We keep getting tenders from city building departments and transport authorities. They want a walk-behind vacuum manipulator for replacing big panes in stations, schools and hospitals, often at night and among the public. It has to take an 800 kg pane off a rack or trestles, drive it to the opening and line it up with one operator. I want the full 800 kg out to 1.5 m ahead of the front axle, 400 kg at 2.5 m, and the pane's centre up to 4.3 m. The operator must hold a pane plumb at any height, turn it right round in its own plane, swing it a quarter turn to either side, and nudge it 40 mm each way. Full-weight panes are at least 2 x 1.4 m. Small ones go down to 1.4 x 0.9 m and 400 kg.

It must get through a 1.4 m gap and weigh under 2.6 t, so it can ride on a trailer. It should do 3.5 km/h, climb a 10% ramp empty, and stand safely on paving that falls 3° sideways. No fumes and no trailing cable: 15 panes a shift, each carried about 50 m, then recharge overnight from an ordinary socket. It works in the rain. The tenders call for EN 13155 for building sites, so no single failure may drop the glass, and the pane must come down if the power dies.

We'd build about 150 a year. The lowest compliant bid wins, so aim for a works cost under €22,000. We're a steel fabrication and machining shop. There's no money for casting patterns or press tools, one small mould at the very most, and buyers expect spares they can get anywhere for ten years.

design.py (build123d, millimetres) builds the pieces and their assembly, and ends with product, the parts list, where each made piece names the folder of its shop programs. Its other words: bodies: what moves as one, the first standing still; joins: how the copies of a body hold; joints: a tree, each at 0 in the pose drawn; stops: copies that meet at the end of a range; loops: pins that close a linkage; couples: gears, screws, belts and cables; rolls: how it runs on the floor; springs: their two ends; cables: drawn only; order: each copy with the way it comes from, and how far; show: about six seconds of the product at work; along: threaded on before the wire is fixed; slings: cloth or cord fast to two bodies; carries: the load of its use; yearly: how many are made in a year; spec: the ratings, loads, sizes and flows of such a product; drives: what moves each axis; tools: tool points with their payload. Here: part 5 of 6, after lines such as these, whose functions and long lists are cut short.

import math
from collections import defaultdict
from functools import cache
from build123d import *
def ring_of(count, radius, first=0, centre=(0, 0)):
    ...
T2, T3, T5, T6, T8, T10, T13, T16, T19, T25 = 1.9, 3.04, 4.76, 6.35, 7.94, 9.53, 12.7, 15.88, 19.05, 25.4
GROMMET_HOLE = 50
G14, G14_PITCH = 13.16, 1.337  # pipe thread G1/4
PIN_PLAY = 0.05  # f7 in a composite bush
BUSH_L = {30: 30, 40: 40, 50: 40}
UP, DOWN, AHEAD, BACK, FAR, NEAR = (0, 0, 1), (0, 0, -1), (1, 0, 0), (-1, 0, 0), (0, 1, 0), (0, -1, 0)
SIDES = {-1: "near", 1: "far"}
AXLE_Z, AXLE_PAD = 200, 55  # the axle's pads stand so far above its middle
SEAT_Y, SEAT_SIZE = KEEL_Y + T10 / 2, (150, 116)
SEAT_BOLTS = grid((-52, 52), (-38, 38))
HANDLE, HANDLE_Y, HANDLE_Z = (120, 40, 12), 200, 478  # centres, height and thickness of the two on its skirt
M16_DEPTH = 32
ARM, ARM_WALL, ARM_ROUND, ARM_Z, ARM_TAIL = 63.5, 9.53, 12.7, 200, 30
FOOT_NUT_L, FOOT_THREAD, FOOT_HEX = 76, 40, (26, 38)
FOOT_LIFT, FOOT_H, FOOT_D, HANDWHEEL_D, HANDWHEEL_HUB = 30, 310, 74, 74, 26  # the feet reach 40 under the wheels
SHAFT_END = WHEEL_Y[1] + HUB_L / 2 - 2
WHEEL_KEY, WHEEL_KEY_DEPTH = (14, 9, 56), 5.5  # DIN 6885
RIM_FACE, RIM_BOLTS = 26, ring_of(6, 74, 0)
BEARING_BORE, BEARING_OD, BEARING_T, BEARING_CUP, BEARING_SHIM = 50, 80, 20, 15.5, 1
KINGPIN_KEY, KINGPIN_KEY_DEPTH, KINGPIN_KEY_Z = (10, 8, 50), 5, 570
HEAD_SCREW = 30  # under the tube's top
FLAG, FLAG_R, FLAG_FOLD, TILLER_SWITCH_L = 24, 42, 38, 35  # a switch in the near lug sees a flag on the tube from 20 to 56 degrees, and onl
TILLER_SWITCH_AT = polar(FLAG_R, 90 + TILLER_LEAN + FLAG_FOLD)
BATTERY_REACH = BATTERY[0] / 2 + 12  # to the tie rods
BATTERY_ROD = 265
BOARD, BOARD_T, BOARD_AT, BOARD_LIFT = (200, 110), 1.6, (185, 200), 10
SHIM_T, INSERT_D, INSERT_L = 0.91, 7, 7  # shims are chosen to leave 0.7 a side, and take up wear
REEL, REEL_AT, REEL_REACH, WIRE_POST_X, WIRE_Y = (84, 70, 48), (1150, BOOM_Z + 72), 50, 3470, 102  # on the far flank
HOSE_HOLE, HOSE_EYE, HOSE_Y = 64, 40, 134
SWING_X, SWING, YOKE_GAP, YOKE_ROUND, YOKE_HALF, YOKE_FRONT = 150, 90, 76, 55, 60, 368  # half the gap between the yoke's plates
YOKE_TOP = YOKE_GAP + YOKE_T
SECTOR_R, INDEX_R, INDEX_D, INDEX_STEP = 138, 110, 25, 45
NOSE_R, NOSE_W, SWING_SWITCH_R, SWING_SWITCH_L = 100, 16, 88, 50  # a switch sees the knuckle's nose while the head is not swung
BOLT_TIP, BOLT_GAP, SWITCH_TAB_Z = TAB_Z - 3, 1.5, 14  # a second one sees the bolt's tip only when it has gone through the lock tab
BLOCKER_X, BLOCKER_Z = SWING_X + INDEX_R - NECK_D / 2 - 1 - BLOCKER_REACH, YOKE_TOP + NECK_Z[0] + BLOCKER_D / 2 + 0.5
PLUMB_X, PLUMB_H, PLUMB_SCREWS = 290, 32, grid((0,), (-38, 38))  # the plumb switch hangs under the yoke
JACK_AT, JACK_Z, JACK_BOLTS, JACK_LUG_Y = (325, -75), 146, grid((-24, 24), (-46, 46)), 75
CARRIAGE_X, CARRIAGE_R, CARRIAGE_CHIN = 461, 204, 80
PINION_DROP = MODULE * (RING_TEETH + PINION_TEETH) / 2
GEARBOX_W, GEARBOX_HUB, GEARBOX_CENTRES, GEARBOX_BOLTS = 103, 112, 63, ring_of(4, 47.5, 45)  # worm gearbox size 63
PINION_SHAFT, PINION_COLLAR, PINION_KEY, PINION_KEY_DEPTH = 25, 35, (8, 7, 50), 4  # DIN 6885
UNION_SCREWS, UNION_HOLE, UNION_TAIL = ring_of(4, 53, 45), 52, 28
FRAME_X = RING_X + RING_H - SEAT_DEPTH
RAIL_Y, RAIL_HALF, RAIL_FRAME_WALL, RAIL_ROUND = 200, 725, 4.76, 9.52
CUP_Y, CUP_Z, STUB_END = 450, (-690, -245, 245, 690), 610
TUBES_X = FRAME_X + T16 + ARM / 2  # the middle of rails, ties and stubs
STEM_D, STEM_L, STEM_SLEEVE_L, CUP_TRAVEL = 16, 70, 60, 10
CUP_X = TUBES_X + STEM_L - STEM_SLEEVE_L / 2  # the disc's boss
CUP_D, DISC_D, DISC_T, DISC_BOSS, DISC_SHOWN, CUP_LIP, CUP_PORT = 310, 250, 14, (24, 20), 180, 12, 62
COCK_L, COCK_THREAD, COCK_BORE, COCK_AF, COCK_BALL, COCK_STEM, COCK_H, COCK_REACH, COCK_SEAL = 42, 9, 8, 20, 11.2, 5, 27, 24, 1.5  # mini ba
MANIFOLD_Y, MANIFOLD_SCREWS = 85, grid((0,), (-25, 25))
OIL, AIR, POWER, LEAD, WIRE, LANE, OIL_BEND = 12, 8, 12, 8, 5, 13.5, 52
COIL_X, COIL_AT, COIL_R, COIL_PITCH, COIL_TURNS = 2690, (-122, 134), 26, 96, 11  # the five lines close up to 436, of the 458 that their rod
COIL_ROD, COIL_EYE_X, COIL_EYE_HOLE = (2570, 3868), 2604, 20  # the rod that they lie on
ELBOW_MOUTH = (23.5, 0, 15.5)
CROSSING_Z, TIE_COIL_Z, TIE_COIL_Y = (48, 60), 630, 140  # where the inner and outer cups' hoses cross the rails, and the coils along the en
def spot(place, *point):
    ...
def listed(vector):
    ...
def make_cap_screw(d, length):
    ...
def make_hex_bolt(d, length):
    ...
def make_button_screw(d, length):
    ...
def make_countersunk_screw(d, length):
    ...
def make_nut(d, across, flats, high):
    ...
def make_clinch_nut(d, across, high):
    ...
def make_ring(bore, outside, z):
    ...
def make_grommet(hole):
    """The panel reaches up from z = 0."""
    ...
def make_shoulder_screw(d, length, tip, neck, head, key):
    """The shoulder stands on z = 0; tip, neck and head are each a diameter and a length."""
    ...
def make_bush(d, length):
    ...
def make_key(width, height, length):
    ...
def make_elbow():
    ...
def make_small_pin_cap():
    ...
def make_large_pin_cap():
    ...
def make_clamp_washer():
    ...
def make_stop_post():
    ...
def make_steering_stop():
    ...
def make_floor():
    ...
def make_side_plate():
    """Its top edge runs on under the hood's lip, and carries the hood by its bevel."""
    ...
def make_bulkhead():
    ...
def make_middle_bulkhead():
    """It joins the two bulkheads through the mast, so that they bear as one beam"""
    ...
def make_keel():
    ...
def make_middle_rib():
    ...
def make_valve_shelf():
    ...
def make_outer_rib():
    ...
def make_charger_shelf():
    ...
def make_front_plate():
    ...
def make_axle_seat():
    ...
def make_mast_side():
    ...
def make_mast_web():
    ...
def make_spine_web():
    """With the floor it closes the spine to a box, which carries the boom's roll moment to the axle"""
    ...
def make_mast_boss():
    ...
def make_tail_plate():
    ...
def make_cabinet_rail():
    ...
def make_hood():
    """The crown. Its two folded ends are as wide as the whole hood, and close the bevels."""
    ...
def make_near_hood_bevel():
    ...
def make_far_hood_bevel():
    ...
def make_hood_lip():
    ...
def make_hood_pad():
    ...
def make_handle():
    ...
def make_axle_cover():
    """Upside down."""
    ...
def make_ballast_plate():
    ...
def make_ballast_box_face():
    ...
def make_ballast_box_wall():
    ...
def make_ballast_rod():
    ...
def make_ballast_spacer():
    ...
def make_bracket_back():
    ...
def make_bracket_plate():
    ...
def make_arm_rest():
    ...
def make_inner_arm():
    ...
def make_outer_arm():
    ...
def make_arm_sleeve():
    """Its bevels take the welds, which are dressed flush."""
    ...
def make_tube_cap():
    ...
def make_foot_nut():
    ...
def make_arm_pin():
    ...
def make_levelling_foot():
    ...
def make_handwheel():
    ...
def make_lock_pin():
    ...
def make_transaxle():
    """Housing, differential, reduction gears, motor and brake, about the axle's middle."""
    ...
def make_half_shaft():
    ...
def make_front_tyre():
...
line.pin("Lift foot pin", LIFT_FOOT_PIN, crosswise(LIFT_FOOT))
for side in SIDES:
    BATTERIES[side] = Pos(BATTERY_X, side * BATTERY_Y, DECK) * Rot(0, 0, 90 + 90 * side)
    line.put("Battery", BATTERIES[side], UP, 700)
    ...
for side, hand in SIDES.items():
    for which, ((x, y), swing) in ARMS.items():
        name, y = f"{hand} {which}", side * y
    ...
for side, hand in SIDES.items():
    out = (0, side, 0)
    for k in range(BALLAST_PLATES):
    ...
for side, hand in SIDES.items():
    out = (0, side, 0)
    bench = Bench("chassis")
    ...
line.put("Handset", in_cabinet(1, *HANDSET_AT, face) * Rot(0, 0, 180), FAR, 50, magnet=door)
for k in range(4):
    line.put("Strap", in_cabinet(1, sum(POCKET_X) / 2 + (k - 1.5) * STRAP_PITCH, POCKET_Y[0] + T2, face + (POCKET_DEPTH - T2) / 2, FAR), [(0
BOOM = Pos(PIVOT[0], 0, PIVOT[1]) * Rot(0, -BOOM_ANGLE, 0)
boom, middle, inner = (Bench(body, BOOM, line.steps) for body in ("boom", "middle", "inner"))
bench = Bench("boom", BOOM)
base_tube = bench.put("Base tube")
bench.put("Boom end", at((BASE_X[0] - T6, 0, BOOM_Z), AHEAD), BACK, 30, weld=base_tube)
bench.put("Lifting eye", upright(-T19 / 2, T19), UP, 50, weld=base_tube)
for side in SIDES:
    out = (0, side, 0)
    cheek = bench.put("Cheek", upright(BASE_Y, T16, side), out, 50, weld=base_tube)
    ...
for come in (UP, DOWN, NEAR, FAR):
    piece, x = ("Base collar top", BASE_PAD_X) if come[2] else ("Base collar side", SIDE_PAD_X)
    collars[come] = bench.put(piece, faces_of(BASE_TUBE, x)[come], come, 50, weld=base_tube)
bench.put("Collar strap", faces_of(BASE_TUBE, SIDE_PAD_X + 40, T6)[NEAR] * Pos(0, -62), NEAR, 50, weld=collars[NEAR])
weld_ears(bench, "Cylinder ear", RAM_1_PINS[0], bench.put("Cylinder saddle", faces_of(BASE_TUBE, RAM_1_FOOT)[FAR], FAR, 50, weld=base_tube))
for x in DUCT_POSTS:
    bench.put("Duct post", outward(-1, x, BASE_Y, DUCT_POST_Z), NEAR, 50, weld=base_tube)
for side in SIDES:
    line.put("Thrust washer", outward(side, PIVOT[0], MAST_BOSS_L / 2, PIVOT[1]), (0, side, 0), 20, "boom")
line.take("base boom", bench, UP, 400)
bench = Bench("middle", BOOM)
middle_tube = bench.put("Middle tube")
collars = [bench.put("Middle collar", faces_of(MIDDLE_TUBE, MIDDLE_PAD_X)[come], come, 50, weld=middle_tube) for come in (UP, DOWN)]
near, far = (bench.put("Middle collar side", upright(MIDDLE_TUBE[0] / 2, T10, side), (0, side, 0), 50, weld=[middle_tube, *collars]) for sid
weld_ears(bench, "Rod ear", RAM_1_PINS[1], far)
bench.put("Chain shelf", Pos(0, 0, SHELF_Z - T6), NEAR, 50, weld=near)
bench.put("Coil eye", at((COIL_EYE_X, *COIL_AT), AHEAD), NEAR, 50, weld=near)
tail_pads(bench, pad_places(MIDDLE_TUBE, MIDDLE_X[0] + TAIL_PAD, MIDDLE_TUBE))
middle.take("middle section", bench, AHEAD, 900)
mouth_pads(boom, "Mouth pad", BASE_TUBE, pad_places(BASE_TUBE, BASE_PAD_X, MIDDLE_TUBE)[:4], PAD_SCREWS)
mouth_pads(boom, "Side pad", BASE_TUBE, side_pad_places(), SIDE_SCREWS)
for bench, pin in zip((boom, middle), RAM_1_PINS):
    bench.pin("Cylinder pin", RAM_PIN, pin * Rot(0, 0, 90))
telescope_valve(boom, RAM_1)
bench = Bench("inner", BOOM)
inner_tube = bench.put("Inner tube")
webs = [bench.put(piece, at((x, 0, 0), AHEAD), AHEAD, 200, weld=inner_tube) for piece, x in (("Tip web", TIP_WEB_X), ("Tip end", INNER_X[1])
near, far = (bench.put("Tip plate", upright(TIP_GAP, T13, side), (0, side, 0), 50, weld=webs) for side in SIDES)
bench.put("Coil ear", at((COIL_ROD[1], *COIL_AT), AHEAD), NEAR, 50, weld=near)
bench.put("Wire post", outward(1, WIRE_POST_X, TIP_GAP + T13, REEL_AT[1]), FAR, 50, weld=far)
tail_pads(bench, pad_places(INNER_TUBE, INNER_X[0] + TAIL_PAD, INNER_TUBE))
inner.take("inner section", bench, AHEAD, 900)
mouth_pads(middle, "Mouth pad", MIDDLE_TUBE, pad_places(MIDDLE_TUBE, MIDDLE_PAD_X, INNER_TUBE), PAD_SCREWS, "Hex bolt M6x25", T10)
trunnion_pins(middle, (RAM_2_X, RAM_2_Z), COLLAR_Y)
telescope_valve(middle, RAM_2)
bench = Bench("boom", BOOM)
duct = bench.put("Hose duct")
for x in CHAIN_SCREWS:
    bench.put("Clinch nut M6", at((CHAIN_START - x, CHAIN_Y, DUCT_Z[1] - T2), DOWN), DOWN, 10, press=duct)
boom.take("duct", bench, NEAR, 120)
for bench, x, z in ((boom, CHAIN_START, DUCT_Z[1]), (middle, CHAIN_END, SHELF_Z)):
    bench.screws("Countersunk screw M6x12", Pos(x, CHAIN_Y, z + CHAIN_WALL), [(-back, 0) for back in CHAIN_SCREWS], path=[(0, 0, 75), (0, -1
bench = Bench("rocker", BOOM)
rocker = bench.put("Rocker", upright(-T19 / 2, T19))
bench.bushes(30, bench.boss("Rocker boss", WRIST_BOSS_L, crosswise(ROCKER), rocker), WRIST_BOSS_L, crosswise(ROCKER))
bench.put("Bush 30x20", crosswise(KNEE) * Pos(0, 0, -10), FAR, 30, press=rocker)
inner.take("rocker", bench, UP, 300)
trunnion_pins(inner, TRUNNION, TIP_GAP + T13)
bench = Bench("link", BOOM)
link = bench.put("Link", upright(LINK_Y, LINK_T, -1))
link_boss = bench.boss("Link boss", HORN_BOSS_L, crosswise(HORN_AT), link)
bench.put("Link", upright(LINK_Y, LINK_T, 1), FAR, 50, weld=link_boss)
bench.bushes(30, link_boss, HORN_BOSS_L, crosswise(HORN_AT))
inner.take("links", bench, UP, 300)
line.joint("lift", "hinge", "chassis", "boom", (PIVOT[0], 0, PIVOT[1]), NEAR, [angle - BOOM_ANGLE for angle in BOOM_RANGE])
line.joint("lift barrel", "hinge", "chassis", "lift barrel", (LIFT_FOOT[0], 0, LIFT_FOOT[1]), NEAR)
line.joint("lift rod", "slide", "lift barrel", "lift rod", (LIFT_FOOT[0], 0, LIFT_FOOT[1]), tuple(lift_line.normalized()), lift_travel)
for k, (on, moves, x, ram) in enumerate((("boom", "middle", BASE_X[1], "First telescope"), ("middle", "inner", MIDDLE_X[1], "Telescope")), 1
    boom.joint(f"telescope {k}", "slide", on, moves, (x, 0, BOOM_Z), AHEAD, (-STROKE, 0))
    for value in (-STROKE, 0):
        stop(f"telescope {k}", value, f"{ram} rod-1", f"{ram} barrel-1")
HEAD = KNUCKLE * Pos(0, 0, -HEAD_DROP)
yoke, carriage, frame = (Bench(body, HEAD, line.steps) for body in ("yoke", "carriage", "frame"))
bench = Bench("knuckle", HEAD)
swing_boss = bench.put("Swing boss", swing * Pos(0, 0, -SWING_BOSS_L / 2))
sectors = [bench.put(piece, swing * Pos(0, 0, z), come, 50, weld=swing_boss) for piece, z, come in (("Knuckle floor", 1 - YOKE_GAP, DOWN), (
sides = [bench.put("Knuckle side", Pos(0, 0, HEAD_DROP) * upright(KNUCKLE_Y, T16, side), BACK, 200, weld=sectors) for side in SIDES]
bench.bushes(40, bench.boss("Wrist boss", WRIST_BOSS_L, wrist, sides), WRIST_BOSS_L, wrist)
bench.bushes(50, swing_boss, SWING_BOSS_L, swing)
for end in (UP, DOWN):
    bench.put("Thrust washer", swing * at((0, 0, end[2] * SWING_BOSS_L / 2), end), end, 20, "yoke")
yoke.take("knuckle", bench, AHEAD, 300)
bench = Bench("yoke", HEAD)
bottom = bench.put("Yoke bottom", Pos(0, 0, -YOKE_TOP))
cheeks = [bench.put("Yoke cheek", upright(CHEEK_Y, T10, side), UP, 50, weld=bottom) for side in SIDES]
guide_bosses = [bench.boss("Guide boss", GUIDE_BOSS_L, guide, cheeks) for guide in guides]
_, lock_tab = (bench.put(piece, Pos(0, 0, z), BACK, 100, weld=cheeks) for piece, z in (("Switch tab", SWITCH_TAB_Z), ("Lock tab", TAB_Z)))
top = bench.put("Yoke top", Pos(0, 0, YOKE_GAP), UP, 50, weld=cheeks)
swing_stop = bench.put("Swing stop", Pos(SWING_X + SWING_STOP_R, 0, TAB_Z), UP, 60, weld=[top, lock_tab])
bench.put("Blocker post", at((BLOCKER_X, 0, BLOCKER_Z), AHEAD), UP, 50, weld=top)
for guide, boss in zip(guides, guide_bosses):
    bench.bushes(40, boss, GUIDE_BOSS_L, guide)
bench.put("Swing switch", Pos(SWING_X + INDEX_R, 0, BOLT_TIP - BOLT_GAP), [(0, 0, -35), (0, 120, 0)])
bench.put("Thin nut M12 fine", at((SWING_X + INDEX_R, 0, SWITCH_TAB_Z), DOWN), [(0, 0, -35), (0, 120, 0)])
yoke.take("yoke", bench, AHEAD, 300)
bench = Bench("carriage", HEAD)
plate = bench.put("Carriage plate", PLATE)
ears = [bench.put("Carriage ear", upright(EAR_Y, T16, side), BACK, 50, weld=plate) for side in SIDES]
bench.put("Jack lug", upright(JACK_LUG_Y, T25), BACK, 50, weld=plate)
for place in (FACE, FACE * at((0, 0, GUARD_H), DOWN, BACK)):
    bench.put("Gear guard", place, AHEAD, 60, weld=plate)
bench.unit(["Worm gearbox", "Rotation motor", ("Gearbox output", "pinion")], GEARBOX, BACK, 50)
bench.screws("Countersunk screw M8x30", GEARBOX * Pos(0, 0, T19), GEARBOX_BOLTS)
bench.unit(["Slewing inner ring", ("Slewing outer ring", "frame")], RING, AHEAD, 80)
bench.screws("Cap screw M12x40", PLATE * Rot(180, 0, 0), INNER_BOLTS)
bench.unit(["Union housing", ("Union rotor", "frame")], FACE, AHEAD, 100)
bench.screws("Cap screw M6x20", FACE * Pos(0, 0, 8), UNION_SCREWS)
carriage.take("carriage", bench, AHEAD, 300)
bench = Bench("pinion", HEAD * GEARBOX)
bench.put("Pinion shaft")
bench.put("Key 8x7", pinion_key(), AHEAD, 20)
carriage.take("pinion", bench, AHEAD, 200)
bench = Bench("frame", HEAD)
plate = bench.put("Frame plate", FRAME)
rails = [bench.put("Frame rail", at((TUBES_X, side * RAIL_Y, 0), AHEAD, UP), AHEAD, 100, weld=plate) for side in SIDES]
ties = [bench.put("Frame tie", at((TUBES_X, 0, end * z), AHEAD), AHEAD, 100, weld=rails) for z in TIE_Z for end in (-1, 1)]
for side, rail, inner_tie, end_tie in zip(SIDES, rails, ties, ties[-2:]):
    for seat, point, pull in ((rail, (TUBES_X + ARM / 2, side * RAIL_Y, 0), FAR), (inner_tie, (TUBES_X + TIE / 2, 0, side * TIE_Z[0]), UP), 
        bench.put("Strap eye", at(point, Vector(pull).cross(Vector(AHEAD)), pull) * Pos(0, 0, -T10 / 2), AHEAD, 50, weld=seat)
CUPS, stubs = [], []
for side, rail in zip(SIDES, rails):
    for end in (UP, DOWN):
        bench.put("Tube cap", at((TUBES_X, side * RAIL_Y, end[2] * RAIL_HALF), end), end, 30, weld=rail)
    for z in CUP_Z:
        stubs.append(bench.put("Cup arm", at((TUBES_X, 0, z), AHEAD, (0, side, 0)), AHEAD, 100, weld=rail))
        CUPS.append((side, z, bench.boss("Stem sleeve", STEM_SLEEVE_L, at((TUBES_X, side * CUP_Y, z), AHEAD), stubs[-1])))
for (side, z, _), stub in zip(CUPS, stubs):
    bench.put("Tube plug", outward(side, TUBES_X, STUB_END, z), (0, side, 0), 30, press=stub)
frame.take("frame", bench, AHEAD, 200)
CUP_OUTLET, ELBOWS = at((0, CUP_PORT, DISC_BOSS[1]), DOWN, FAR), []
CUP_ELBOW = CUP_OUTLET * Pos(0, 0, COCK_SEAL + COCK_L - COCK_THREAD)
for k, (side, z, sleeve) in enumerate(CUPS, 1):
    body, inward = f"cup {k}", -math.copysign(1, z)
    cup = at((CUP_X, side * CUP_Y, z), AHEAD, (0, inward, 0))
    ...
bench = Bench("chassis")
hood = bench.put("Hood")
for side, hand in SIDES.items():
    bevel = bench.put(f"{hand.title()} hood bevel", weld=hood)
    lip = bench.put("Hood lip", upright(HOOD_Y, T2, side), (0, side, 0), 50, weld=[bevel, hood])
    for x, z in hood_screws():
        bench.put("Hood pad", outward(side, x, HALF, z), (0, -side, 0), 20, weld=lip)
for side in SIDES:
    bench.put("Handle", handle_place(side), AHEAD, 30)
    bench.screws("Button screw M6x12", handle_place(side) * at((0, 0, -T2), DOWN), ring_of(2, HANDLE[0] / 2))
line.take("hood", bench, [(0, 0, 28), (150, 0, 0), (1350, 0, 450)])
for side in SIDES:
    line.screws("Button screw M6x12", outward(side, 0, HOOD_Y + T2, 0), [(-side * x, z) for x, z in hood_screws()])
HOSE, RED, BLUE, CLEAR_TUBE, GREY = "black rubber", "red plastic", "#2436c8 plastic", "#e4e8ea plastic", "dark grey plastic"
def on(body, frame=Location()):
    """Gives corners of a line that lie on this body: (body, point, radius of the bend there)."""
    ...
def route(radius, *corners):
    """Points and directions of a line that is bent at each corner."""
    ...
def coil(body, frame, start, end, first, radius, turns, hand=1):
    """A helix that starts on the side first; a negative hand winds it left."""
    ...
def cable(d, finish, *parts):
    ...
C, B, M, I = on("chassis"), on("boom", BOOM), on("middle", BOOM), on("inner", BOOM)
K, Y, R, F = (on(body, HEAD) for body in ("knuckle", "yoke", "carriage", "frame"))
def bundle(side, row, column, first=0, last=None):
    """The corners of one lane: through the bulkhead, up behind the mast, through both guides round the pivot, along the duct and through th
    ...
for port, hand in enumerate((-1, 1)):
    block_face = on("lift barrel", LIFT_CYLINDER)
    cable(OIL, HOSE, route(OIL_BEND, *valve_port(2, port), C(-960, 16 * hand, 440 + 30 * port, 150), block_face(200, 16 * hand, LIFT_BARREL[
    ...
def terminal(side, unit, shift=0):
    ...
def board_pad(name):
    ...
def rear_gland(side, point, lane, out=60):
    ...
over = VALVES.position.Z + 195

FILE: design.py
# Two vacuum tubes, the two motor cables and the head's lead go on as a coil along the inner section, and from the knuckle in slack loops.
port, motor, plumb = CARRIAGE_X - UNION_TAIL / 2, -PINION_DROP - GEARBOX_CENTRES, -YOKE_TOP - PLUMB_H
coiled = [
    *[(AIR, BLUE, [*rear_gland(1, terminal(1, 4 + k, -14), 60 * k, 95), C(-1990, -60, 985 + 12 * k)], (1, 1 - k), [K(120, -118, z), Y(290, -130, z, 50), R(320, -265, z, 50), R(port, -265, z, 50), R(port, -23, z)]) for k, z in enumerate((-7, 7))],
    (AIR, HOSE, rear_gland(-1, terminal(-1, 1, -14), 300), (1, -1), [K(120, -130, 22), Y(260, -175, 40), Y(JACK_AT[0], -175, 300), Y(JACK_AT[0], JACK_AT[1] - 38, 300)]),
    (AIR, HOSE, rear_gland(-1, terminal(-1, 2, -14), 0), (0, -1), [K(120, -130, -22), Y(270, -120, -190), R(270, 257, motor), R(CARRIAGE_X - GEARBOX_W / 2 - 76, 257, motor)]),
    (WIRE, GREY, rear_gland(-1, board_pad("head"), None), (-1, -0.8), [K(110, -145, -37), K(110, -100, plumb - 35), K(110, -14, plumb - 35), Y(PLUMB_X - 10, -14, plumb - 35), Y(PLUMB_X - 10, -14, plumb)]),
]
for k, (d, finish, source, lane, onward) in enumerate(coiled):
    ends = [(COIL_X + COIL_PITCH * (k / len(coiled) + turn), *COIL_AT) for turn in (0, COIL_TURNS)]
    past = I(COIL_ROD[1] + 25, COIL_AT[0] - COIL_R, 55 + 9 * k)
    cable(d, finish, route(25, *source, *bundle(-1, *lane, 4)), coil("inner", BOOM, *ends, NEAR, COIL_R, COIL_TURNS), route(28, past, *onward))

# The swing's two switches and the blocker are joined to the head's lead in the plumb switch
nose, bolt, body = SWING_X + SWING_SWITCH_R, SWING_X + INDEX_R, BLOCKER_X - 28
for x, corners in (
    (-16, [(nose, 0, -YOKE_GAP - 1 - SWING_SWITCH_L), (nose, 0, plumb - 22)]),
    (0, [(bolt, 0, BOLT_TIP - BOLT_GAP - SWING_SWITCH_L), (bolt, 0, -32), (PLUMB_X, 70, -32), (PLUMB_X, 70, plumb - 22)]),
    (16, [(body, 18, BLOCKER_Z), (body, 55, BLOCKER_Z), (body, 55, YOKE_TOP + 10), (335, 68, YOKE_TOP + 10), (335, 68, plumb - 22)]),
):
    cable(WIRE, GREY, route(16, *[Y(*point) for point in corners], Y(PLUMB_X + x, 16, plumb - 22), Y(PLUMB_X + x, 16, plumb)))

# On the frame the cups hang alternately on the two circuits. The hoses of the near outer cups come coiled along the end ties.
level, over = FRAME_X + T16 + 15, TUBES_X + ARM / 2 + 9
for side in SIDES:
    cable(AIR, BLUE, route(25, F(level, side * 25, 0), F(level, side * (MANIFOLD_Y - 18), 0)))
for k, ((side, z, _), elbow) in enumerate(zip(CUPS, ELBOWS)):
    circuit, end, outer, mouth = side * (-1) ** k, math.copysign(1, z), abs(z) == max(CUP_Z), on(f"cup {k + 1}", elbow)
    y, beside, coil_z = circuit * MANIFOLD_Y + side * 9, side * (RAIL_Y + (45 if outer else 62)), z - end * (CUP_PORT + 75)
    feed, first_z = [F(level + 19, y, end * 9), F(over, y, end * 9)], coil_z
    if outer and side < 0:
        first_z, rail = end * TIE_COIL_Z, TIE_COIL_Y + 8
        feed += [F(over + 9, rail, end * 120), F(over, rail, first_z - end * 50)]
        along = coil("frame", HEAD, (over - COIL_R, TIE_COIL_Y, first_z), (over - COIL_R, -TIE_COIL_Y, first_z), AHEAD, COIL_R, 6, end)
        bridge = route(25, *[F(over, u, first_z + end * v) for u, v in ((-TIE_COIL_Y, 0), (-rail, 34), (beside, -34), (beside - 6, 0))])
        lead = [*route(25, *feed), *along, *bridge[2:-2]]
    else:
        crossing = end * CROSSING_Z[outer]
        lead = route(25, *feed, F(over, side * TIE_COIL_Y, crossing), F(over, beside, crossing), F(over, beside, coil_z - end * 34))
    last = CUP_X + spot(CUP_ELBOW, *ELBOW_MOUTH).Z - COIL_R, side * (CUP_Y - 8), coil_z
    turns = coil("frame", HEAD, (over - COIL_R, beside + side * 6, first_z), last, AHEAD, COIL_R, 4, -side * end)
    cable(AIR, CLEAR_TUBE, lead, turns, route(25, mouth(ELBOW_MOUTH[0] + 4, 0, ELBOW_MOUTH[2]), mouth(*ELBOW_MOUTH)))

if __name__ == "__main__":
    assembly = Compound(children=[
        *[place * make_nut(8, 13, 6.8, 9.2) for place in PLACES["Lock nut M8"]],  # Lock nut M8
        *[place * make_nut(16, 24, 14.8, 19.6) for place in PLACES["Lock nut M16"]],  # Lock nut M16
        *[place * make_nut(20, 30, 10, 10) for place in PLACES["Thin nut M20"]],  # Thin nut M20
        *[place * make_nut(12, 18, 6, 6) for place in PLACES["Thin nut M12 fine"]],  # Thin nut M12 fine
        *[place * make_clinch_nut(4, 7.9, 2) for place in PLACES["Clinch nut M4"]],  # Clinch nut M4
        *[place * make_clinch_nut(6, 11, 4) for place in PLACES["Clinch nut M6"]],  # Clinch nut M6
        *[place * make_ring(17, 24, (0, BEARING_SHIM)) for place in PLACES["Shim ring"]],  # Shim ring
        *[place * make_ring(14, 18, (0, COCK_SEAL)) for place in PLACES["Sealing ring"]],  # Sealing ring
        *[place * make_ring(6, INSERT_D, (-INSERT_L, 0)) for place in PLACES["Pad insert"]],  # Pad insert
        *[place * make_grommet(GROMMET_HOLE) for place in PLACES["Grommet"]],  # Grommet
        *[place * make_grommet(HOSE_HOLE) for place in PLACES["Guide grommet"]],  # Guide grommet
        *[place * make_shoulder_screw(8, 12, (6, 11), (4.58, 2.6), (13, 5.5), 4) for place in PLACES["Shoulder screw"]],  # Shoulder screw

        *[place * make_shoulder_screw(STEM_D - PIN_PLAY, STEM_L, (12, 18), (9.4, 4), (24, 11), 8) for place in PLACES["Cup stem"]],  # Cup stem
        *[place * make_bush(30, 20) for place in PLACES["Bush 30x20"]],  # Bush 30x20
        *[place * make_bush(30, BUSH_L[30]) for place in PLACES["Bush 30"]],  # Bush 30
        *[place * make_bush(40, BUSH_L[40]) for place in PLACES["Bush 40"]],  # Bush 40
        *[place * make_bush(50, BUSH_L[50]) for place in PLACES["Bush 50"]],  # Bush 50
        *[place * make_key(*PINION_KEY) for place in PLACES["Key 8x7"]],  # Key 8x7
        *[place * make_key(*KINGPIN_KEY) for place in PLACES["Key 10x8"]],  # Key 10x8
        *[place * make_key(*WHEEL_KEY) for place in PLACES["Key 14x9"]],  # Key 14x9
        *[place * make_elbow() for place in PLACES["Elbow"]],  # Elbow
        *[place * make_small_pin_cap() for place in PLACES["Small pin cap"]],  # Small pin cap
        *[place * make_large_pin_cap() for place in PLACES["Large pin cap"]],  # Large pin cap
        *[place * make_clamp_washer() for place in PLACES["Clamp washer"]],  # Clamp washer
        *[place * make_stop_post() for place in PLACES["Stop post"]],  # Stop post
        *[place * make_steering_stop() for place in PLACES["Steering stop"]],  # Steering stop
        *[place * make_floor() for place in PLACES["Floor"]],  # Floor
        *[place * make_side_plate() for place in PLACES["Side plate"]],  # Side plate
        *[place * make_bulkhead() for place in PLACES["Bulkhead"]],  # Bulkhead
        *[place * make_middle_bulkhead() for place in PLACES["Middle bulkhead"]],  # Middle bulkhead
        *[place * make_keel() for place in PLACES["Keel"]],  # Keel
        *[place * make_middle_rib() for place in PLACES["Middle rib"]],  # Middle rib
        *[place * make_valve_shelf() for place in PLACES["Valve shelf"]],  # Valve shelf
        *[place * make_outer_rib() for place in PLACES["Outer rib"]],  # Outer rib
        *[place * make_charger_shelf() for place in PLACES["Charger shelf"]],  # Charger shelf
        *[place * make_front_plate() for place in PLACES["Front plate"]],  # Front plate
        *[place * make_axle_seat() for place in PLACES["Axle seat"]],  # Axle seat
        *[place * make_mast_side() for place in PLACES["Mast side"]],  # Mast side
        *[place * make_mast_web() for place in PLACES["Mast web"]],  # Mast web
        *[place * make_spine_web() for place in PLACES["Spine web"]],  # Spine web
        *[place * make_mast_boss() for place in PLACES["Mast boss"]],  # Mast boss
        *[place * make_tail_plate() for place in PLACES["Tail plate"]],  # Tail plate
        *[place * make_cabinet_rail() for place in PLACES["Cabinet rail"]],  # Cabinet rail
        *[place * make_hood() for place in PLACES["Hood"]],  # Hood
        *[place * make_near_hood_bevel() for place in PLACES["Near hood bevel"]],  # Near hood bevel
        *[place * make_far_hood_bevel() for place in PLACES["Far hood bevel"]],  # Far hood bevel
        *[place * make_hood_lip() for place in PLACES["Hood lip"]],  # Hood lip
        *[place * make_hood_pad() for place in PLACES["Hood pad"]],  # Hood pad
        *[place * make_handle() for place in PLACES["Handle"]],  # Handle
        *[place * make_axle_cover() for place in PLACES["Axle cover"]],  # Axle cover
        *[place * make_ballast_plate() for place in PLACES["Ballast plate"]],  # Ballast plate
        *[place * make_ballast_box_face() for place in PLACES["Ballast box face"]],  # Ballast box face
        *[place * make_ballast_box_wall() for place in PLACES["Ballast box wall"]],  # Ballast box wall
        *[place * make_ballast_rod() for place in PLACES["Ballast rod"]],  # Ballast rod
        *[place * make_ballast_spacer() for place in PLACES["Ballast spacer"]],  # Ballast spacer
        *[place * make_bracket_back() for place in PLACES["Bracket back"]],  # Bracket back
        *[place * make_bracket_plate() for place in PLACES["Bracket plate"]],  # Bracket plate
        *[place * make_arm_rest() for place in PLACES["Arm rest"]],  # Arm rest
        *[place * make_inner_arm() for place in PLACES["Inner arm"]],  # Inner arm
        *[place * make_outer_arm() for place in PLACES["Outer arm"]],  # Outer arm
        *[place * make_arm_sleeve() for place in PLACES["Arm sleeve"]],  # Arm sleeve
        *[place * make_tube_cap() for place in PLACES["Tube cap"]],  # Tube cap
        *[place * make_foot_nut() for place in PLACES["Foot nut"]],  # Foot nut
        *[place * make_arm_pin() for place in PLACES["Arm pin"]],  # Arm pin
        *[place * make_levelling_foot() for place in PLACES["Levelling foot"]],  # Levelling foot
        *[place * make_handwheel() for place in PLACES["Handwheel"]],  # Handwheel
        *[place * make_lock_pin() for place in PLACES["Lock pin"]],  # Lock pin
        *[place * make_transaxle() for place in PLACES["Transaxle"]],  # Transaxle
        *[place * make_half_shaft() for place in PLACES["Half shaft"]],  # Half shaft
        *[place * make_front_tyre() for place in PLACES["Front tyre"]],  # Front tyre
        *[place * make_front_rim() for place in PLACES["Front rim"]],  # Front rim
        *[place * make_rear_tyre() for place in PLACES["Rear tyre"]],  # Rear tyre
        *[place * make_rear_rim() for place in PLACES["Rear rim"]],  # Rear rim
        *[place * make_steering_head() for place in PLACES["Steering head"]],  # Steering head
        *[place * make_bearing_cup() for place in PLACES["Bearing cup"]],  # Bearing cup
        *[place * make_bearing_cone() for place in PLACES["Bearing cone"]],  # Bearing cone
        *[place * make_shaft_seal() for place in PLACES["Shaft seal"]],  # Shaft seal
        *[place * make_kingpin() for place in PLACES["Kingpin"]],  # Kingpin
        *[place * make_fork_crown() for place in PLACES["Fork crown"]],  # Fork crown
        *[place * make_fork_leg() for place in PLACES["Fork leg"]],  # Fork leg
        *[place * make_rear_axle() for place in PLACES["Rear axle"]],  # Rear axle
        *[place * make_tiller_hub() for place in PLACES["Tiller hub"]],  # Tiller hub
        *[place * make_tiller_base() for place in PLACES["Tiller base"]],  # Tiller base
        *[place * make_tiller_lug() for place in PLACES["Tiller lug"]],  # Tiller lug
        *[place * make_tiller_tube() for place in PLACES["Tiller tube"]],  # Tiller tube
        *[place * make_tiller_sleeve() for place in PLACES["Tiller sleeve"]],  # Tiller sleeve
        *[place * make_tiller_stop() for place in PLACES["Tiller stop"]],  # Tiller stop
        *[place * make_tiller_post() for place in PLACES["Tiller post"]],  # Tiller post
        *[place * make_tiller_flag() for place in PLACES["Tiller flag"]],  # Tiller flag
        *[place * make_barrel_switch(TILLER_SWITCH_L) for place in PLACES["Tiller switch"]],  # Tiller switch
        *[place * make_gas_spring_tube() for place in PLACES["Gas spring tube"]],  # Gas spring tube
        *[place * make_gas_spring_rod() for place in PLACES["Gas spring rod"]],  # Gas spring rod
        *[place * make_tiller_head() for place in PLACES["Tiller head"]],  # Tiller head
        *[place * make_thumb_wheel() for place in PLACES["Thumb wheel"]],  # Thumb wheel
        *[place * make_belly_button() for place in PLACES["Belly button"]],  # Belly button
        *[place * make_battery() for place in PLACES["Battery"]],  # Battery
        *[place * make_battery_stop() for place in PLACES["Battery stop"]],  # Battery stop
        *[place * make_battery_rod() for place in PLACES["Battery rod"]],  # Battery rod
        *[place * make_battery_bar() for place in PLACES["Battery bar"]],  # Battery bar
        *[place * make_main_fuse() for place in PLACES["Main fuse"]],  # Main fuse
        *[place * make_branch_fuses() for place in PLACES["Branch fuses"]],  # Branch fuses
        *[place * make_earth_tag() for place in PLACES["Earth tag"]],  # Earth tag
        *[place * make_isolator() for place in PLACES["Isolator"]],  # Isolator
        *[place * make_charging_inlet() for place in PLACES["Charging inlet"]],  # Charging inlet
        *[place * make_contactor() for place in PLACES["Contactor"]],  # Contactor
        *[place * make_traction_controller() for place in PLACES["Traction controller"]],  # Traction controller
        *[place * make_charger() for place in PLACES["Charger"]],  # Charger
        *[place * make_power_pack() for place in PLACES["Power pack"]],  # Power pack
        *[place * make_oil_tank() for place in PLACES["Oil tank"]],  # Oil tank
        *[place * make_valve_bank() for place in PLACES["Valve bank"]],  # Valve bank
        *[place * make_tank_tube() for place in PLACES["Tank tube"]],  # Tank tube
        *[place * make_tank_end() for place in PLACES["Tank end"]],  # Tank end
        *[place * make_tank_plug() for place in PLACES["Tank plug"]],  # Tank plug
        *[place * make_near_cabinet() for place in PLACES["Near cabinet"]],  # Near cabinet
        *[place * make_far_cabinet() for place in PLACES["Far cabinet"]],  # Far cabinet
        *[place * make_cabinet_roof() for place in PLACES["Cabinet roof"]],  # Cabinet roof
        *[place * make_cabinet_door() for place in PLACES["Cabinet door"]],  # Cabinet door
        *[place * make_far_door() for place in PLACES["Far door"]],  # Far door
        *[place * make_strap_pocket() for place in PLACES["Strap pocket"]],  # Strap pocket
        *[place * make_strap() for place in PLACES["Strap"]],  # Strap
        *[place * make_door_gasket() for place in PLACES["Door gasket"]],  # Door gasket
        *[place * make_door_post() for place in PLACES["Door post"]],  # Door post
        *[place * make_gland() for place in PLACES["Gland"]],  # Gland
        *[place * make_nut(40, 46, 6, 6) for place in PLACES["Gland nut"]],  # Gland nut
        *[place * make_control_board() for place in PLACES["Control board"]],  # Control board
        *[place * make_standoff() for place in PLACES["Standoff"]],  # Standoff
        *[place * make_module(116, 76, 42, 66) for place in PLACES["Radio receiver"]],  # Radio receiver
        *[place * make_handset() for place in PLACES["Handset"]],  # Handset
        *[place * make_panel_part((15, 0), (15, 14, 4), (7, 18), (6, 100, 5), (0, 100)) for place in PLACES["Aerial"]],  # Aerial
        *[place * make_module(84, 62, 38, 50) for place in PLACES["Motor driver"]],  # Motor driver
        *[place * make_module(84, 52, 36, 50) for place in PLACES["Fuse block"]],  # Fuse block
        *[place * make_module(72, 50, 62, 44) for place in PLACES["Vacuum valve"]],  # Vacuum valve
        *[place * make_module(84, 62, 48, 50) for place in PLACES["Vacuum alarm"]],  # Vacuum alarm
        *[place * make_module(60, 44, 50, 38) for place in PLACES["Vacuum switch"]],  # Vacuum switch
        *[place * make_water_trap() for place in PLACES["Water trap"]],  # Water trap
        *[place * make_trap_bowl() for place in PLACES["Trap bowl"]],  # Trap bowl
        *[place * make_vacuum_pump() for place in PLACES["Vacuum pump"]],  # Vacuum pump
        *[place * make_panel_part((14.75, 0), (14.75, 11), (9, 11), (9, 20), (20, 20), (20, 39, 9), (0, 39)) for place in PLACES["Stop button"]],  # Stop button
        *[place * make_panel_part((15, 0), (15, 9, 2), (4, 9), (4, 20), (11, 22), (11, 42, 4), (0, 42)) for place in PLACES["Key switch"]],  # Key switch
        *[place * make_panel_part((15.5, 0), (15.5, 12, 2), (0, 12)) for place in PLACES["Battery meter"]],  # Battery meter
        *[place * make_panel_part((14.5, 0), (14.5, 12, 6), (0, 12)) for place in PLACES["Alarm lamp"]],  # Alarm lamp
        *[place * make_panel_part((20, 0), (20, 10, 3), (5, 10), (5, 6), (0, 6)) for place in PLACES["Buzzer"]],  # Buzzer
        *[place * make_panel_part((31, 0), (31, 28), (29, 28), (29, 24), (0, 24)) for place in PLACES["Vacuum gauge"]],  # Vacuum gauge
        *[place * make_nut(22, 27, 5, 5) for place in PLACES["Panel nut"]],  # Panel nut
        *[place * make_base_tube() for place in PLACES["Base tube"]],  # Base tube
        *[place * make_middle_tube() for place in PLACES["Middle tube"]],  # Middle tube
        *[place * make_inner_tube() for place in PLACES["Inner tube"]],  # Inner tube
        *[place * make_boom_end() for place in PLACES["Boom end"]],  # Boom end
        *[place * make_cheek() for place in PLACES["Cheek"]],  # Cheek
        *[place * make_doubler() for place in PLACES["Doubler"]],  # Doubler
        *[place * make_lift_lug() for place in PLACES["Lift lug"]],  # Lift lug
        *[place * make_lifting_eye() for place in PLACES["Lifting eye"]],  # Lifting eye
        *[place * make_base_collar_side() for place in PLACES["Base collar side"]],  # Base collar side
        *[place * make_base_collar_top() for place in PLACES["Base collar top"]],  # Base collar top
        *[place * make_middle_collar() for place in PLACES["Middle collar"]],  # Middle collar
        *[place * make_middle_collar_side() for place in PLACES["Middle collar side"]],  # Middle collar side
        *[place * make_collar_strap() for place in PLACES["Collar strap"]],  # Collar strap
        *[place * make_mouth_pad() for place in PLACES["Mouth pad"]],  # Mouth pad
        *[place * make_side_pad() for place in PLACES["Side pad"]],  # Side pad
        *[place * make_tail_pad() for place in PLACES["Tail pad"]],  # Tail pad
        *[place * make_pad_shim() for place in PLACES["Pad shim"]],  # Pad shim
        *[place * make_side_shim() for place in PLACES["Side shim"]],  # Side shim
        *[place * make_boom_switch() for place in PLACES["Boom switch"]],  # Boom switch
        *[place * make_module(*REEL, REEL_REACH) for place in PLACES["Boom reel"]],  # Boom reel
        *[place * make_lift_barrel() for place in PLACES["Lift barrel"]],  # Lift barrel
        *[place * make_lift_rod() for place in PLACES["Lift rod"]],  # Lift rod
        *[place * make_first_telescope_barrel() for place in PLACES["First telescope barrel"]],  # First telescope barrel
        *[place * make_first_telescope_rod() for place in PLACES["First telescope rod"]],  # First telescope rod
        *[place * make_telescope_barrel() for place in PLACES["Telescope barrel"]],  # Telescope barrel
        *[place * make_telescope_valve() for place in PLACES["Telescope valve"]],  # Telescope valve
        *[place * make_telescope_rod() for place in PLACES["Telescope rod"]],  # Telescope rod
        *[place * make_cylinder_saddle() for place in PLACES["Cylinder saddle"]],  # Cylinder saddle
        *[place * make_cylinder_ear() for place in PLACES["Cylinder ear"]],  # Cylinder ear
        *[place * make_rod_ear() for place in PLACES["Rod ear"]],  # Rod ear
        *[place * make_cylinder_pin() for place in PLACES["Cylinder pin"]],  # Cylinder pin
        *[place * make_wire_post() for place in PLACES["Wire post"]],  # Wire post
        *[place * make_duct_post() for place in PLACES["Duct post"]],  # Duct post
        *[place * make_hose_duct() for place in PLACES["Hose duct"]],  # Hose duct
        *[place * make_chain_shelf() for place in PLACES["Chain shelf"]],  # Chain shelf
        *[place * make_mast_guide() for place in PLACES["Mast guide"]],  # Mast guide
        *[place * make_cheek_guide() for place in PLACES["Cheek guide"]],  # Cheek guide
        *[place * make_coil_rod() for place in PLACES["Coil rod"]],  # Coil rod
        *[place * make_coil_eye() for place in PLACES["Coil eye"]],  # Coil eye
        *[place * make_coil_ear() for place in PLACES["Coil ear"]],  # Coil ear
        *[place * make_cable_chain() for place in PLACES["Cable chain"]],  # Cable chain
        *[place * make_tip_plate() for place in PLACES["Tip plate"]],  # Tip plate
        *[place * make_tip_web() for place in PLACES["Tip web"]],  # Tip web
        *[place * make_tip_end() for place in PLACES["Tip end"]],  # Tip end
        *[place * make_tilt_barrel() for place in PLACES["Tilt barrel"]],  # Tilt barrel
        *[place * make_tilt_valve() for place in PLACES["Tilt valve"]],  # Tilt valve
        *[place * make_tilt_rod() for place in PLACES["Tilt rod"]],  # Tilt rod
        *[place * make_trunnion_pin() for place in PLACES["Trunnion pin"]],  # Trunnion pin
        *[place * make_rocker() for place in PLACES["Rocker"]],  # Rocker
        *[place * make_rocker_boss() for place in PLACES["Rocker boss"]],  # Rocker boss
        *[place * make_link() for place in PLACES["Link"]],  # Link
        *[place * make_link_boss() for place in PLACES["Link boss"]],  # Link boss
        *[place * make_pivot_pin() for place in PLACES["Pivot pin"]],  # Pivot pin
        *[place * make_lift_foot_pin() for place in PLACES["Lift foot pin"]],  # Lift foot pin
        *[place * make_lift_top_pin() for place in PLACES["Lift top pin"]],  # Lift top pin
        *[place * make_wrist_pin() for place in PLACES["Wrist pin"]],  # Wrist pin
        *[place * make_rocker_pin() for place in PLACES["Rocker pin"]],  # Rocker pin
        *[place * make_knee_pin() for place in PLACES["Knee pin"]],  # Knee pin
        *[place * make_horn_pin() for place in PLACES["Horn pin"]],  # Horn pin
        *[place * make_knuckle_side() for place in PLACES["Knuckle side"]],  # Knuckle side
        *[place * make_wrist_boss() for place in PLACES["Wrist boss"]],  # Wrist boss
        *[place * make_swing_boss() for place in PLACES["Swing boss"]],  # Swing boss
        *[place * make_swing_sector() for place in PLACES["Swing sector"]],  # Swing sector
        *[place * make_knuckle_floor() for place in PLACES["Knuckle floor"]],  # Knuckle floor
        *[place * make_thrust_washer() for place in PLACES["Thrust washer"]],  # Thrust washer
        *[place * make_yoke_top() for place in PLACES["Yoke top"]],  # Yoke top
        *[place * make_yoke_bottom() for place in PLACES["Yoke bottom"]],  # Yoke bottom
        *[place * make_yoke_cheek() for place in PLACES["Yoke cheek"]],  # Yoke cheek
        *[place * make_lock_tab() for place in PLACES["Lock tab"]],  # Lock tab

        *[place * make_switch_tab() for place in PLACES["Switch tab"]],  # Switch tab
        *[place * make_swing_stop() for place in PLACES["Swing stop"]],  # Swing stop
        *[place * make_blocker_post() for place in PLACES["Blocker post"]],  # Blocker post
        *[place * make_guide_boss() for place in PLACES["Guide boss"]],  # Guide boss
        *[place * make_swing_pin() for place in PLACES["Swing pin"]],  # Swing pin
        *[place * make_guide_rod() for place in PLACES["Guide rod"]],  # Guide rod
        *[place * make_plunger_body() for place in PLACES["Plunger body"]],  # Plunger body
        *[place * make_plunger() for place in PLACES["Plunger"]],  # Plunger
        *[place * make_blocker_body() for place in PLACES["Blocker body"]],  # Blocker body
        *[place * make_blocker_pin() for place in PLACES["Blocker pin"]],  # Blocker pin
        *[place * make_plumb_switch() for place in PLACES["Plumb switch"]],  # Plumb switch
        *[place * make_barrel_switch(SWING_SWITCH_L) for place in PLACES["Swing switch"]],  # Swing switch
        *[place * make_jack_gearbox() for place in PLACES["Jack gearbox"]],  # Jack gearbox
        *[place * make_jack_motor() for place in PLACES["Jack motor"]],  # Jack motor
        *[place * make_jack_screw() for place in PLACES["Jack screw"]],  # Jack screw
        *[place * make_carriage_plate() for place in PLACES["Carriage plate"]],  # Carriage plate
        *[place * make_gear_guard() for place in PLACES["Gear guard"]],  # Gear guard
        *[place * make_carriage_ear() for place in PLACES["Carriage ear"]],  # Carriage ear
        *[place * make_jack_lug() for place in PLACES["Jack lug"]],  # Jack lug
        *[place * make_slewing_inner_ring() for place in PLACES["Slewing inner ring"]],  # Slewing inner ring
        *[place * make_slewing_outer_ring() for place in PLACES["Slewing outer ring"]],  # Slewing outer ring
        *[place * make_worm_gearbox() for place in PLACES["Worm gearbox"]],  # Worm gearbox
        *[place * make_rotation_motor() for place in PLACES["Rotation motor"]],  # Rotation motor
        *[place * make_gearbox_output() for place in PLACES["Gearbox output"]],  # Gearbox output
        *[place * make_pinion_shaft() for place in PLACES["Pinion shaft"]],  # Pinion shaft
        *[place * make_union_housing() for place in PLACES["Union housing"]],  # Union housing
        *[place * make_union_rotor() for place in PLACES["Union rotor"]],  # Union rotor
        *[place * make_frame_plate() for place in PLACES["Frame plate"]],  # Frame plate
        *[place * make_frame_rail() for place in PLACES["Frame rail"]],  # Frame rail
        *[place * make_frame_tie() for place in PLACES["Frame tie"]],  # Frame tie
        *[place * make_cup_arm() for place in PLACES["Cup arm"]],  # Cup arm
        *[place * make_strap_eye() for place in PLACES["Strap eye"]],  # Strap eye
        *[place * make_stem_sleeve() for place in PLACES["Stem sleeve"]],  # Stem sleeve
        *[place * make_tube_plug() for place in PLACES["Tube plug"]],  # Tube plug
        *[place * make_cup_disc() for place in PLACES["Cup disc"]],  # Cup disc
        *[place * make_cup_seal() for place in PLACES["Cup seal"]],  # Cup seal
        *[place * make_cup_spring() for place in PLACES["Cup spring"]],  # Cup spring
        *[place * make_cock_body() for place in PLACES["Cock body"]],  # Cock body
        *[place * make_cock_handle() for place in PLACES["Cock handle"]],  # Cock handle
        *[place * make_manifold() for place in PLACES["Manifold"]],  # Manifold
        *[place * make_button_screw(3, 6) for place in PLACES["Button screw M3x6"]],  # Button screw M3x6
        *[place * make_button_screw(6, 12) for place in PLACES["Button screw M6x12"]],  # Button screw M6x12
        *[place * make_button_screw(6, 16) for place in PLACES["Button screw M6x16"]],  # Button screw M6x16
        *[place * make_button_screw(8, 20) for place in PLACES["Button screw M8x20"]],  # Button screw M8x20
        *[place * make_cap_screw(4, 10) for place in PLACES["Cap screw M4x10"]],  # Cap screw M4x10
        *[place * make_cap_screw(6, 8) for place in PLACES["Cap screw M6x8"]],  # Cap screw M6x8
        *[place * make_cap_screw(6, 10) for place in PLACES["Cap screw M6x10"]],  # Cap screw M6x10
        *[place * make_cap_screw(6, 12) for place in PLACES["Cap screw M6x12"]],  # Cap screw M6x12
        *[place * make_cap_screw(6, 16) for place in PLACES["Cap screw M6x16"]],  # Cap screw M6x16
        *[place * make_cap_screw(6, 20) for place in PLACES["Cap screw M6x20"]],  # Cap screw M6x20
        *[place * make_cap_screw(6, 35) for place in PLACES["Cap screw M6x35"]],  # Cap screw M6x35
        *[place * make_cap_screw(6, 55) for place in PLACES["Cap screw M6x55"]],  # Cap screw M6x55
        *[place * make_cap_screw(8, 12) for place in PLACES["Cap screw M8x12"]],  # Cap screw M8x12
        *[place * make_cap_screw(8, 20) for place in PLACES["Cap screw M8x20"]],  # Cap screw M8x20
        *[place * make_cap_screw(8, 25) for place in PLACES["Cap screw M8x25"]],  # Cap screw M8x25
        *[place * make_cap_screw(12, 35) for place in PLACES["Cap screw M12x35"]],  # Cap screw M12x35
        *[place * make_cap_screw(12, 40) for place in PLACES["Cap screw M12x40"]],  # Cap screw M12x40
        *[place * make_countersunk_screw(6, 12) for place in PLACES["Countersunk screw M6x12"]],  # Countersunk screw M6x12
        *[place * make_countersunk_screw(6, 16) for place in PLACES["Countersunk screw M6x16"]],  # Countersunk screw M6x16
        *[place * make_countersunk_screw(8, 20) for place in PLACES["Countersunk screw M8x20"]],  # Countersunk screw M8x20
        *[place * make_countersunk_screw(8, 30) for place in PLACES["Countersunk screw M8x30"]],  # Countersunk screw M8x30
        *[place * make_hex_bolt(6, 22) for place in PLACES["Hex bolt M6x22"]],  # Hex bolt M6x22
        *[place * make_hex_bolt(6, 25) for place in PLACES["Hex bolt M6x25"]],  # Hex bolt M6x25
        *[place * make_hex_bolt(8, 20) for place in PLACES["Hex bolt M8x20"]],  # Hex bolt M8x20
        *[place * make_hex_bolt(10, 16) for place in PLACES["Hex bolt M10x16"]],  # Hex bolt M10x16
        *[place * make_hex_bolt(12, 35) for place in PLACES["Hex bolt M12x35"]],  # Hex bolt M12x35
        *[place * make_hex_bolt(12, 40) for place in PLACES["Hex bolt M12x40"]],  # Hex bolt M12x40
        *[place * make_hex_bolt(16, 35) for place in PLACES["Hex bolt M16x35"]],  # Hex bolt M16x35
        *[place * make_hex_bolt(16, 120) for place in PLACES["Hex bolt M16x120"]],  # Hex bolt M16x120
    ])

S355, S235, DC01, CRMO, POM = "structural steel S355", "mild steel S235", "steel DC01", "alloy steel 42CrMo4", "acetal (POM)"
GREEN, BLACK, GLOSS, ZINC = "#2e9a3a paint", "black paint", "#0c0c0e paint", "zinc steel"
BUSH_STRIP = "mild steel strip with sintered bronze and PTFE lining"
TRANSAXLE = "transaxle, 3 t, brushless motor 24 V 2.2 kW, 50:1, differential, spring brake, Hall sensors"
FRONT_WHEEL, REAR_WHEEL = "solid tyre 4.00-8 on a split rim, keyed hub 45", "solid rubber wheel 300 x 75 with ball bearings, bore 30"
BEARING = "taper roller bearing 32010, 50 x 80 x 20"
GAS_SPRING = "gas spring with eyes 8/18, stroke 80, length 245, 700 N"
TILLER_HEAD = "tiller head 24 V with thumb throttles and belly button"
POWER_PACK = "hydraulic power pack 24 V 3 kW, 10 L/min, 8 L tank"
LIFT_RAM = "hydraulic cylinder 100/56 x 650, 210 bar, bushed eyes, counterbalance valve and pressure sensor"
FIRST_RAM = "hydraulic cylinder 50/35 x 800, 210 bar, spherical eyes GE30, valve pad"
TELESCOPE_RAM = "hydraulic cylinder 50/30 x 800, 210 bar, head trunnion, bushed cross tube, valve pad"
TILT_RAM = "hydraulic cylinder 80/45 x 360, 210 bar, head trunnion, bushed fork, valve pad"
PLUNGER = "flanged spring locking bolt, hardened pin 25, travel 32, necked knob, no rest position"
SHOT_BOLT = "solenoid shot bolt 24 V 12 W, pin 10, stroke 8, thrown by its spring without power, IP65"
TRAP = "vacuum filter with water trap and float, clear bowl 0.25 L with drain cock, for 8 mm tube"
BALL_VALVE = "mini ball valve G1/4, male to female, T handle, 15 bar"
JACK = "self-locking worm screw jack 10 kN, stroke 110, with motor 24 V 350 W and two limit switches"
SLEWING_RING = "four-point slewing ring 170 x 366 x 50, module 3, 120 teeth"
GEAR_MOTOR = "worm gearbox size 63, 100:1, self-locking, with motor 24 V 370 W 1400 rpm"
UNION = "rotary union for vacuum, two passages, 8 mm tube"


def made(material, finish, folder=None, **more):
    return {"folder": folder, "material": material, "finish": finish, **more}


def bought(name, material, finish, grams, *threads, **more):
    return {"bought": name, "material": material, "finish": finish, "grams": grams, **({"threads": list(threads)} if threads else {}), **more}


def thread(d, pitch, start, end, male=False):
    return {"male": male, "d": d, "pitch": pitch, "from": listed(start), "to": listed(end)}


PANEL_THREAD = thread(22, 1.5, (0, 0, 0), (0, 0, -16), male=True)
PIECES = {
    "Lock nut M8": {"bought": "ISO7040 M8"},
    "Lock nut M16": {"bought": "ISO7040 M16"},
    "Thin nut M20": {"bought": "ISO4035 M20"},
    "Thin nut M12 fine": {"bought": "ISO4035 M12x1"},
    "Clinch nut M4": {"bought": "CLINCH M4"},
    "Clinch nut M6": {"bought": "CLINCH M6"},
    "Shim ring": bought("shim ring 17 x 24 x 1, steel, DIN 988", "steel strip, cold rolled", "steel", 1.8),
    "Sealing ring": bought("flat sealing ring DIN 7603 14 x 18 x 1.5, copper, for M14", "copper", "copper", 1.3),
    "Pad insert": {"bought": f"INSERT M6x{INSERT_L}"},
    "Grommet": bought("rubber grommet for a 50 mm hole, 50 x 40, 6.35 mm panel", "rubber", "black rubber", 15, flexible=True),
    "Guide grommet": bought("rubber grommet for a 64 mm hole, 64 x 54, 6.35 mm panel", "rubber", "black rubber", 20, flexible=True),
    "Shoulder screw": bought("shoulder screw 8 x 12, M6, ISO 7379, 12.9", "alloy steel 12.9", "blackened steel", 11.9, thread(6, 1, (0, 0, -2.6), (0, 0, -11), male=True)),
    "Cup stem": bought("shoulder screw 16 x 70, M12, ISO 7379, 12.9", "alloy steel 12.9", "blackened steel", 160, thread(12, 1.75, (0, 0, -4), (0, 0, -18), male=True)),
    "Bush 30x20": bought("wrapped composite bush 30 x 34 x 20", BUSH_STRIP, "tin-plated steel", 30),
    "Bush 30": bought("wrapped composite bush 30 x 34 x 30", BUSH_STRIP, "tin-plated steel", 45),
    "Bush 40": bought("wrapped composite bush 40 x 44 x 40", BUSH_STRIP, "tin-plated steel", 79),
    "Bush 50": bought("wrapped composite bush 50 x 55 x 40", BUSH_STRIP, "tin-plated steel", 124),
    "Key 8x7": bought("parallel key DIN6885 A 8 x 7 x 50, steel C45", "steel C45", "steel", 21),
    "Key 10x8": bought("parallel key DIN6885 A 10 x 8 x 50, steel C45", "steel C45", "steel", 30),
    "Key 14x9": bought("parallel key DIN6885 A 14 x 9 x 56, steel C45", "steel C45", "steel", 52),
    "Elbow": bought("push-in elbow G1/4 for 8 mm tube", "brass", "nickel", 22, thread(G14, G14_PITCH, (0, 0, 0), (0, 0, -7), male=True)),
    "Small pin cap": made(S235, ZINC),
    "Large pin cap": made(S235, ZINC),
    "Clamp washer": made(S235, ZINC),
    "Stop post": made(S355, GREEN),
    "Steering stop": made(S355, GREEN),
    "Floor": made(S355, GREEN),
    "Side plate": made(S355, GREEN),
    "Bulkhead": made(S355, GREEN),
    "Middle bulkhead": made(S355, GREEN),
    "Keel": made(S355, GREEN),
    "Middle rib": made(S355, GREEN),
    "Valve shelf": made(S355, GREEN),
    "Outer rib": made(S355, GREEN),
    "Charger shelf": made(S355, GREEN),
    "Front plate": made(S355, GREEN),
    "Axle seat": made(S355, GREEN),
    "Mast side": made(S355, GREEN),
    "Mast web": made(S355, GREEN),
    "Spine web": made(S355, GREEN),
    "Mast boss": made(S355, GREEN),
    "Tail plate": made(S355, GREEN),
    "Cabinet rail": made(S355, GREEN),
    "Hood": made(DC01, GLOSS),
    "Near hood bevel": made(DC01, GLOSS),
    "Far hood bevel": made(DC01, GLOSS),
    "Hood lip": made(DC01, GLOSS),
    "Hood pad": made(DC01, GLOSS),
    "Handle": bought("bow handle, 120 centres, tapped M6", "aluminium", "black", 55, *[thread(6, 1, (*p, 0), (*p, 14)) for p in ring_of(2, HANDLE[0] / 2)]),
    "Axle cover": made(DC01, GLOSS),
    "Ballast plate": made(S235, BLACK),
    "Ballast box face": made(DC01, BLACK),
    "Ballast box wall": made(DC01, BLACK),
    "Ballast rod": made(S355, GREEN),
    "Ballast spacer": made(S355, GREEN),
    "Bracket back": made(S355, GREEN),
    "Bracket plate": made(S355, GREEN),
    "Arm rest": made(S355, GREEN),
    "Inner arm": made(S355, GREEN),
    "Outer arm": made(S355, GREEN),
    "Arm sleeve": made(S355, GREEN),
    "Tube cap": made(S355, GREEN),
    "Foot nut": made(S355, GREEN, threads=[thread(20, 2.5, (0, 0, 0), (0, 0, FOOT_THREAD))]),
    "Arm pin": made(CRMO, GREEN),
    "Levelling foot": bought("levelling foot M20 x 270, 74 base, 20 kN", "steel", "zinc steel", 970, thread(20, 2.5, (0, 0, FOOT_HEX[1]), (0, 0, FOOT_H), male=True)),
    "Handwheel": bought("three-spoke handwheel 74, tapped M20", "zinc", "chrome", 190, thread(20, 2.5, (0, 0, 0), (0, 0, HANDWHEEL_HUB - 4))),
    "Lock pin": bought("T-handle lock pin 12 x 100 with lanyard", "steel", "zinc steel", 190),
    "Transaxle": bought(TRANSAXLE, "cast iron", "dark grey paint", 62000, *[thread(12, 1.75, (x, s * SEAT_Y + y, AXLE_PAD), (x, s * SEAT_Y + y, AXLE_PAD - 24)) for s in SIDES for x, y in SEAT_BOLTS]),
    "Half shaft": bought(TRANSAXLE, CRMO, "steel", 4500, thread(16, 2, (0, 0, SHAFT_END), (0, 0, SHAFT_END - M16_DEPTH))),
    "Front tyre": bought(FRONT_WHEEL, "rubber", "black rubber", 9000),
    "Front rim": bought(FRONT_WHEEL, "steel", "#30343c paint", 6500, *[thread(10, 1.5, (*p, RIM_FACE), (*p, RIM_FACE - 14)) for p in RIM_BOLTS]),
    "Rear tyre": bought(REAR_WHEEL, "rubber", "black rubber", 3700),
    "Rear rim": bought(REAR_WHEEL, "cast iron", "black paint", 4800),
    "Steering head": made(S355, GREEN),
    "Bearing cup": bought(BEARING, "bearing steel 100Cr6", "ground steel", 120),
    "Bearing cone": bought(BEARING, "bearing steel 100Cr6", "ground steel", 250),
    "Shaft seal": bought("rotary shaft seal 60 x 80 x 8, type A, nbr", "rubber", "black rubber", 39),
    "Kingpin": made(S355, BLACK),
    "Fork crown": made(S355, BLACK),
    "Fork leg": made(S355, BLACK),
    "Rear axle": made(CRMO, ZINC),
    "Tiller hub": made(S355, BLACK),
    "Tiller base": made(S355, BLACK),
    "Tiller lug": made(S355, BLACK, threads=[thread(12, 1, (*TILLER_SWITCH_AT, 0), (*TILLER_SWITCH_AT, T13))]),
    "Tiller tube": made(S235, BLACK),
    "Tiller sleeve": made(S355, BLACK),
    "Tiller stop": made(S355, BLACK),
    "Tiller post": made(S355, BLACK),
    "Tiller flag": made(S235, BLACK),
    "Tiller switch": bought("short inductive proximity switch M12 x 1, 24 V, 4 mm range, flush", "brass", "nickel", 20, thread(12, 1, (0, 0, 0), (0, 0, -TILLER_SWITCH_L), male=True)),
    "Gas spring tube": bought(GAS_SPRING, S235, BLACK, 105),
    "Gas spring rod": bought(GAS_SPRING, "steel C35", "chrome", 65),
    "Tiller head": bought(TILLER_HEAD, "PA6-GF30", "black plastic", 1900, thread(8, 1.25, (-22, 0, -HEAD_SCREW), (0, 0, -HEAD_SCREW))),
    "Thumb wheel": bought(TILLER_HEAD, "PA6", "yellow plastic", 40),
    "Belly button": bought(TILLER_HEAD, "PA6", "red plastic", 80),
    "Battery": bought("sealed lead-acid battery 12 V 150 Ah", "ABS", "dark grey plastic", 44000),
    "Battery stop": made(S355, GREEN, threads=[thread(8, 1.25, (BATTERY_REACH, 0, 0), (BATTERY_REACH, 0, T10))]),
    "Battery rod": {"bought": f"ROD M8x{BATTERY_ROD}"},
    "Battery bar": made(S235, ZINC),
    "Main fuse": bought("ANL fuse 250 A in its holder", "PA6", "black plastic", 150),
    "Branch fuses": bought("four-way holder with MIDI fuses 23 A, 50 A, 23 A and 30 A", "PA6", "black plastic", 230),
    "Earth tag": bought("bare ring terminal 6 mm2, M6", "copper, tinned", "tin", 2.1),
    "Isolator": bought("battery isolator switch 24 V, two poles of 300 A and 30 A, flange mounted", "PA6", "red plastic", 330),
    "Charging inlet": bought("mains inlet 230 V 16 A with cap, flange mounted", "PA6", "blue plastic", 110),
    "Contactor": bought("main contactor 24 V 250 A, 500 A peak", "steel", "black paint", 650),
    "Traction controller": bought("brushless motor controller 24 V 300 A with brake output", "aluminium", "aluminium", 1700),
    "Charger": bought("battery charger 230 V to 24 V 18 A, IP65, with a drive-inhibit contact that opens on mains", "aluminium", "blackened steel", 3200),
    "Power pack": bought(POWER_PACK, "steel", "black paint", 19000),
    "Oil tank": bought(POWER_PACK, "HDPE", "white plastic", 8500),
    "Valve bank": bought("valve bank 24 V: proportional flow valve 0 to 10 L/min with bypass compensator, four 4/3 solenoid valves NG6 with push-pin overrides, relief 210 bar, hand pump", "steel", "zinc steel", 21000),
    "Tank tube": made(S235, BLACK),
    "Tank end": made(S235, BLACK),
    "Tank plug": bought("screw plug DIN908 G1/4", "steel", "zinc steel", 16, thread(G14, G14_PITCH, (0, 0, 0), (0, 0, -12), male=True)),
    "Near cabinet": made(DC01, BLACK),
    "Far cabinet": made(DC01, BLACK),
    "Cabinet roof": made(DC01, BLACK),
    "Cabinet door": made(DC01, BLACK),
    "Far door": made(DC01, BLACK),
    "Strap pocket": made(DC01, BLACK),
    "Strap": bought("ratchet strap 35 x 2500, LC 1000 daN, EN 12195-2, with a snap hook and a padded edge hook for glass", "polyester webbing", "orange plastic", 1100),
    "Door gasket": bought("self-adhesive EPDM foam strip 10 x 5, 1.7 m, butt-joined", "foam", "black rubber", 12),
    "Door post": made(S235, ZINC),
    "Gland": bought("multi-cable gland M40 x 1.5", "PA6", "black plastic", 30, thread(40, 1.5, (0, 0, 0), (0, 0, -12), male=True)),
    "Gland nut": bought("gland nut M40 x 1.5", "PA6", "black plastic", 5, thread(40, 1.5, (0, 0, 0), (0, 0, 6))),
    "Control board": made("FR4", "green"),
    "Standoff": bought("brass board spacer M3, 10 high, with stud", "brass", "brass", 2.2, thread(3, 0.5, (0, 0, 0), (0, 0, -6), male=True), thread(3, 0.5, (0, 0, BOARD_LIFT), (0, 0, BOARD_LIFT - 6))),
    "Radio receiver": bought("radio control receiver 24 V 3 W, serial output, stop relay, two release relays that close only while both release buttons are held, aerial socket", "ABS", "yellow plastic", 380),
    "Handset": bought("radio handset with proportional rockers, two-button release, stop button and magnet", "ABS", "yellow plastic", 520),
    "Aerial": bought("stub aerial 433 MHz for a 22 mm hole, with its lead", "ABS", "black plastic", 45, PANEL_THREAD),
    "Motor driver": bought("reversing DC motor driver 24 V 40 A", "aluminium", "aluminium", 260),
    "Fuse block": bought("blade fuse block, two buses of three ways with return bar, 32 V 100 A", "PA6", "black plastic", 170),
    "Vacuum valve": bought("vacuum block: bistable 3/2 solenoid valve 24 V 8 W, check valve, vacuum switch with pump relay", "aluminium", "aluminium", 560),
    "Vacuum alarm": bought("two-channel vacuum alarm 24 V with back-up battery and power-failure warning", "ABS", "grey plastic", 340),
    "Vacuum switch": bought("in-line vacuum switch 24 V, set to -60 kPa, two contacts and a gauge port, for 8 mm tube", "aluminium", "aluminium", 220),
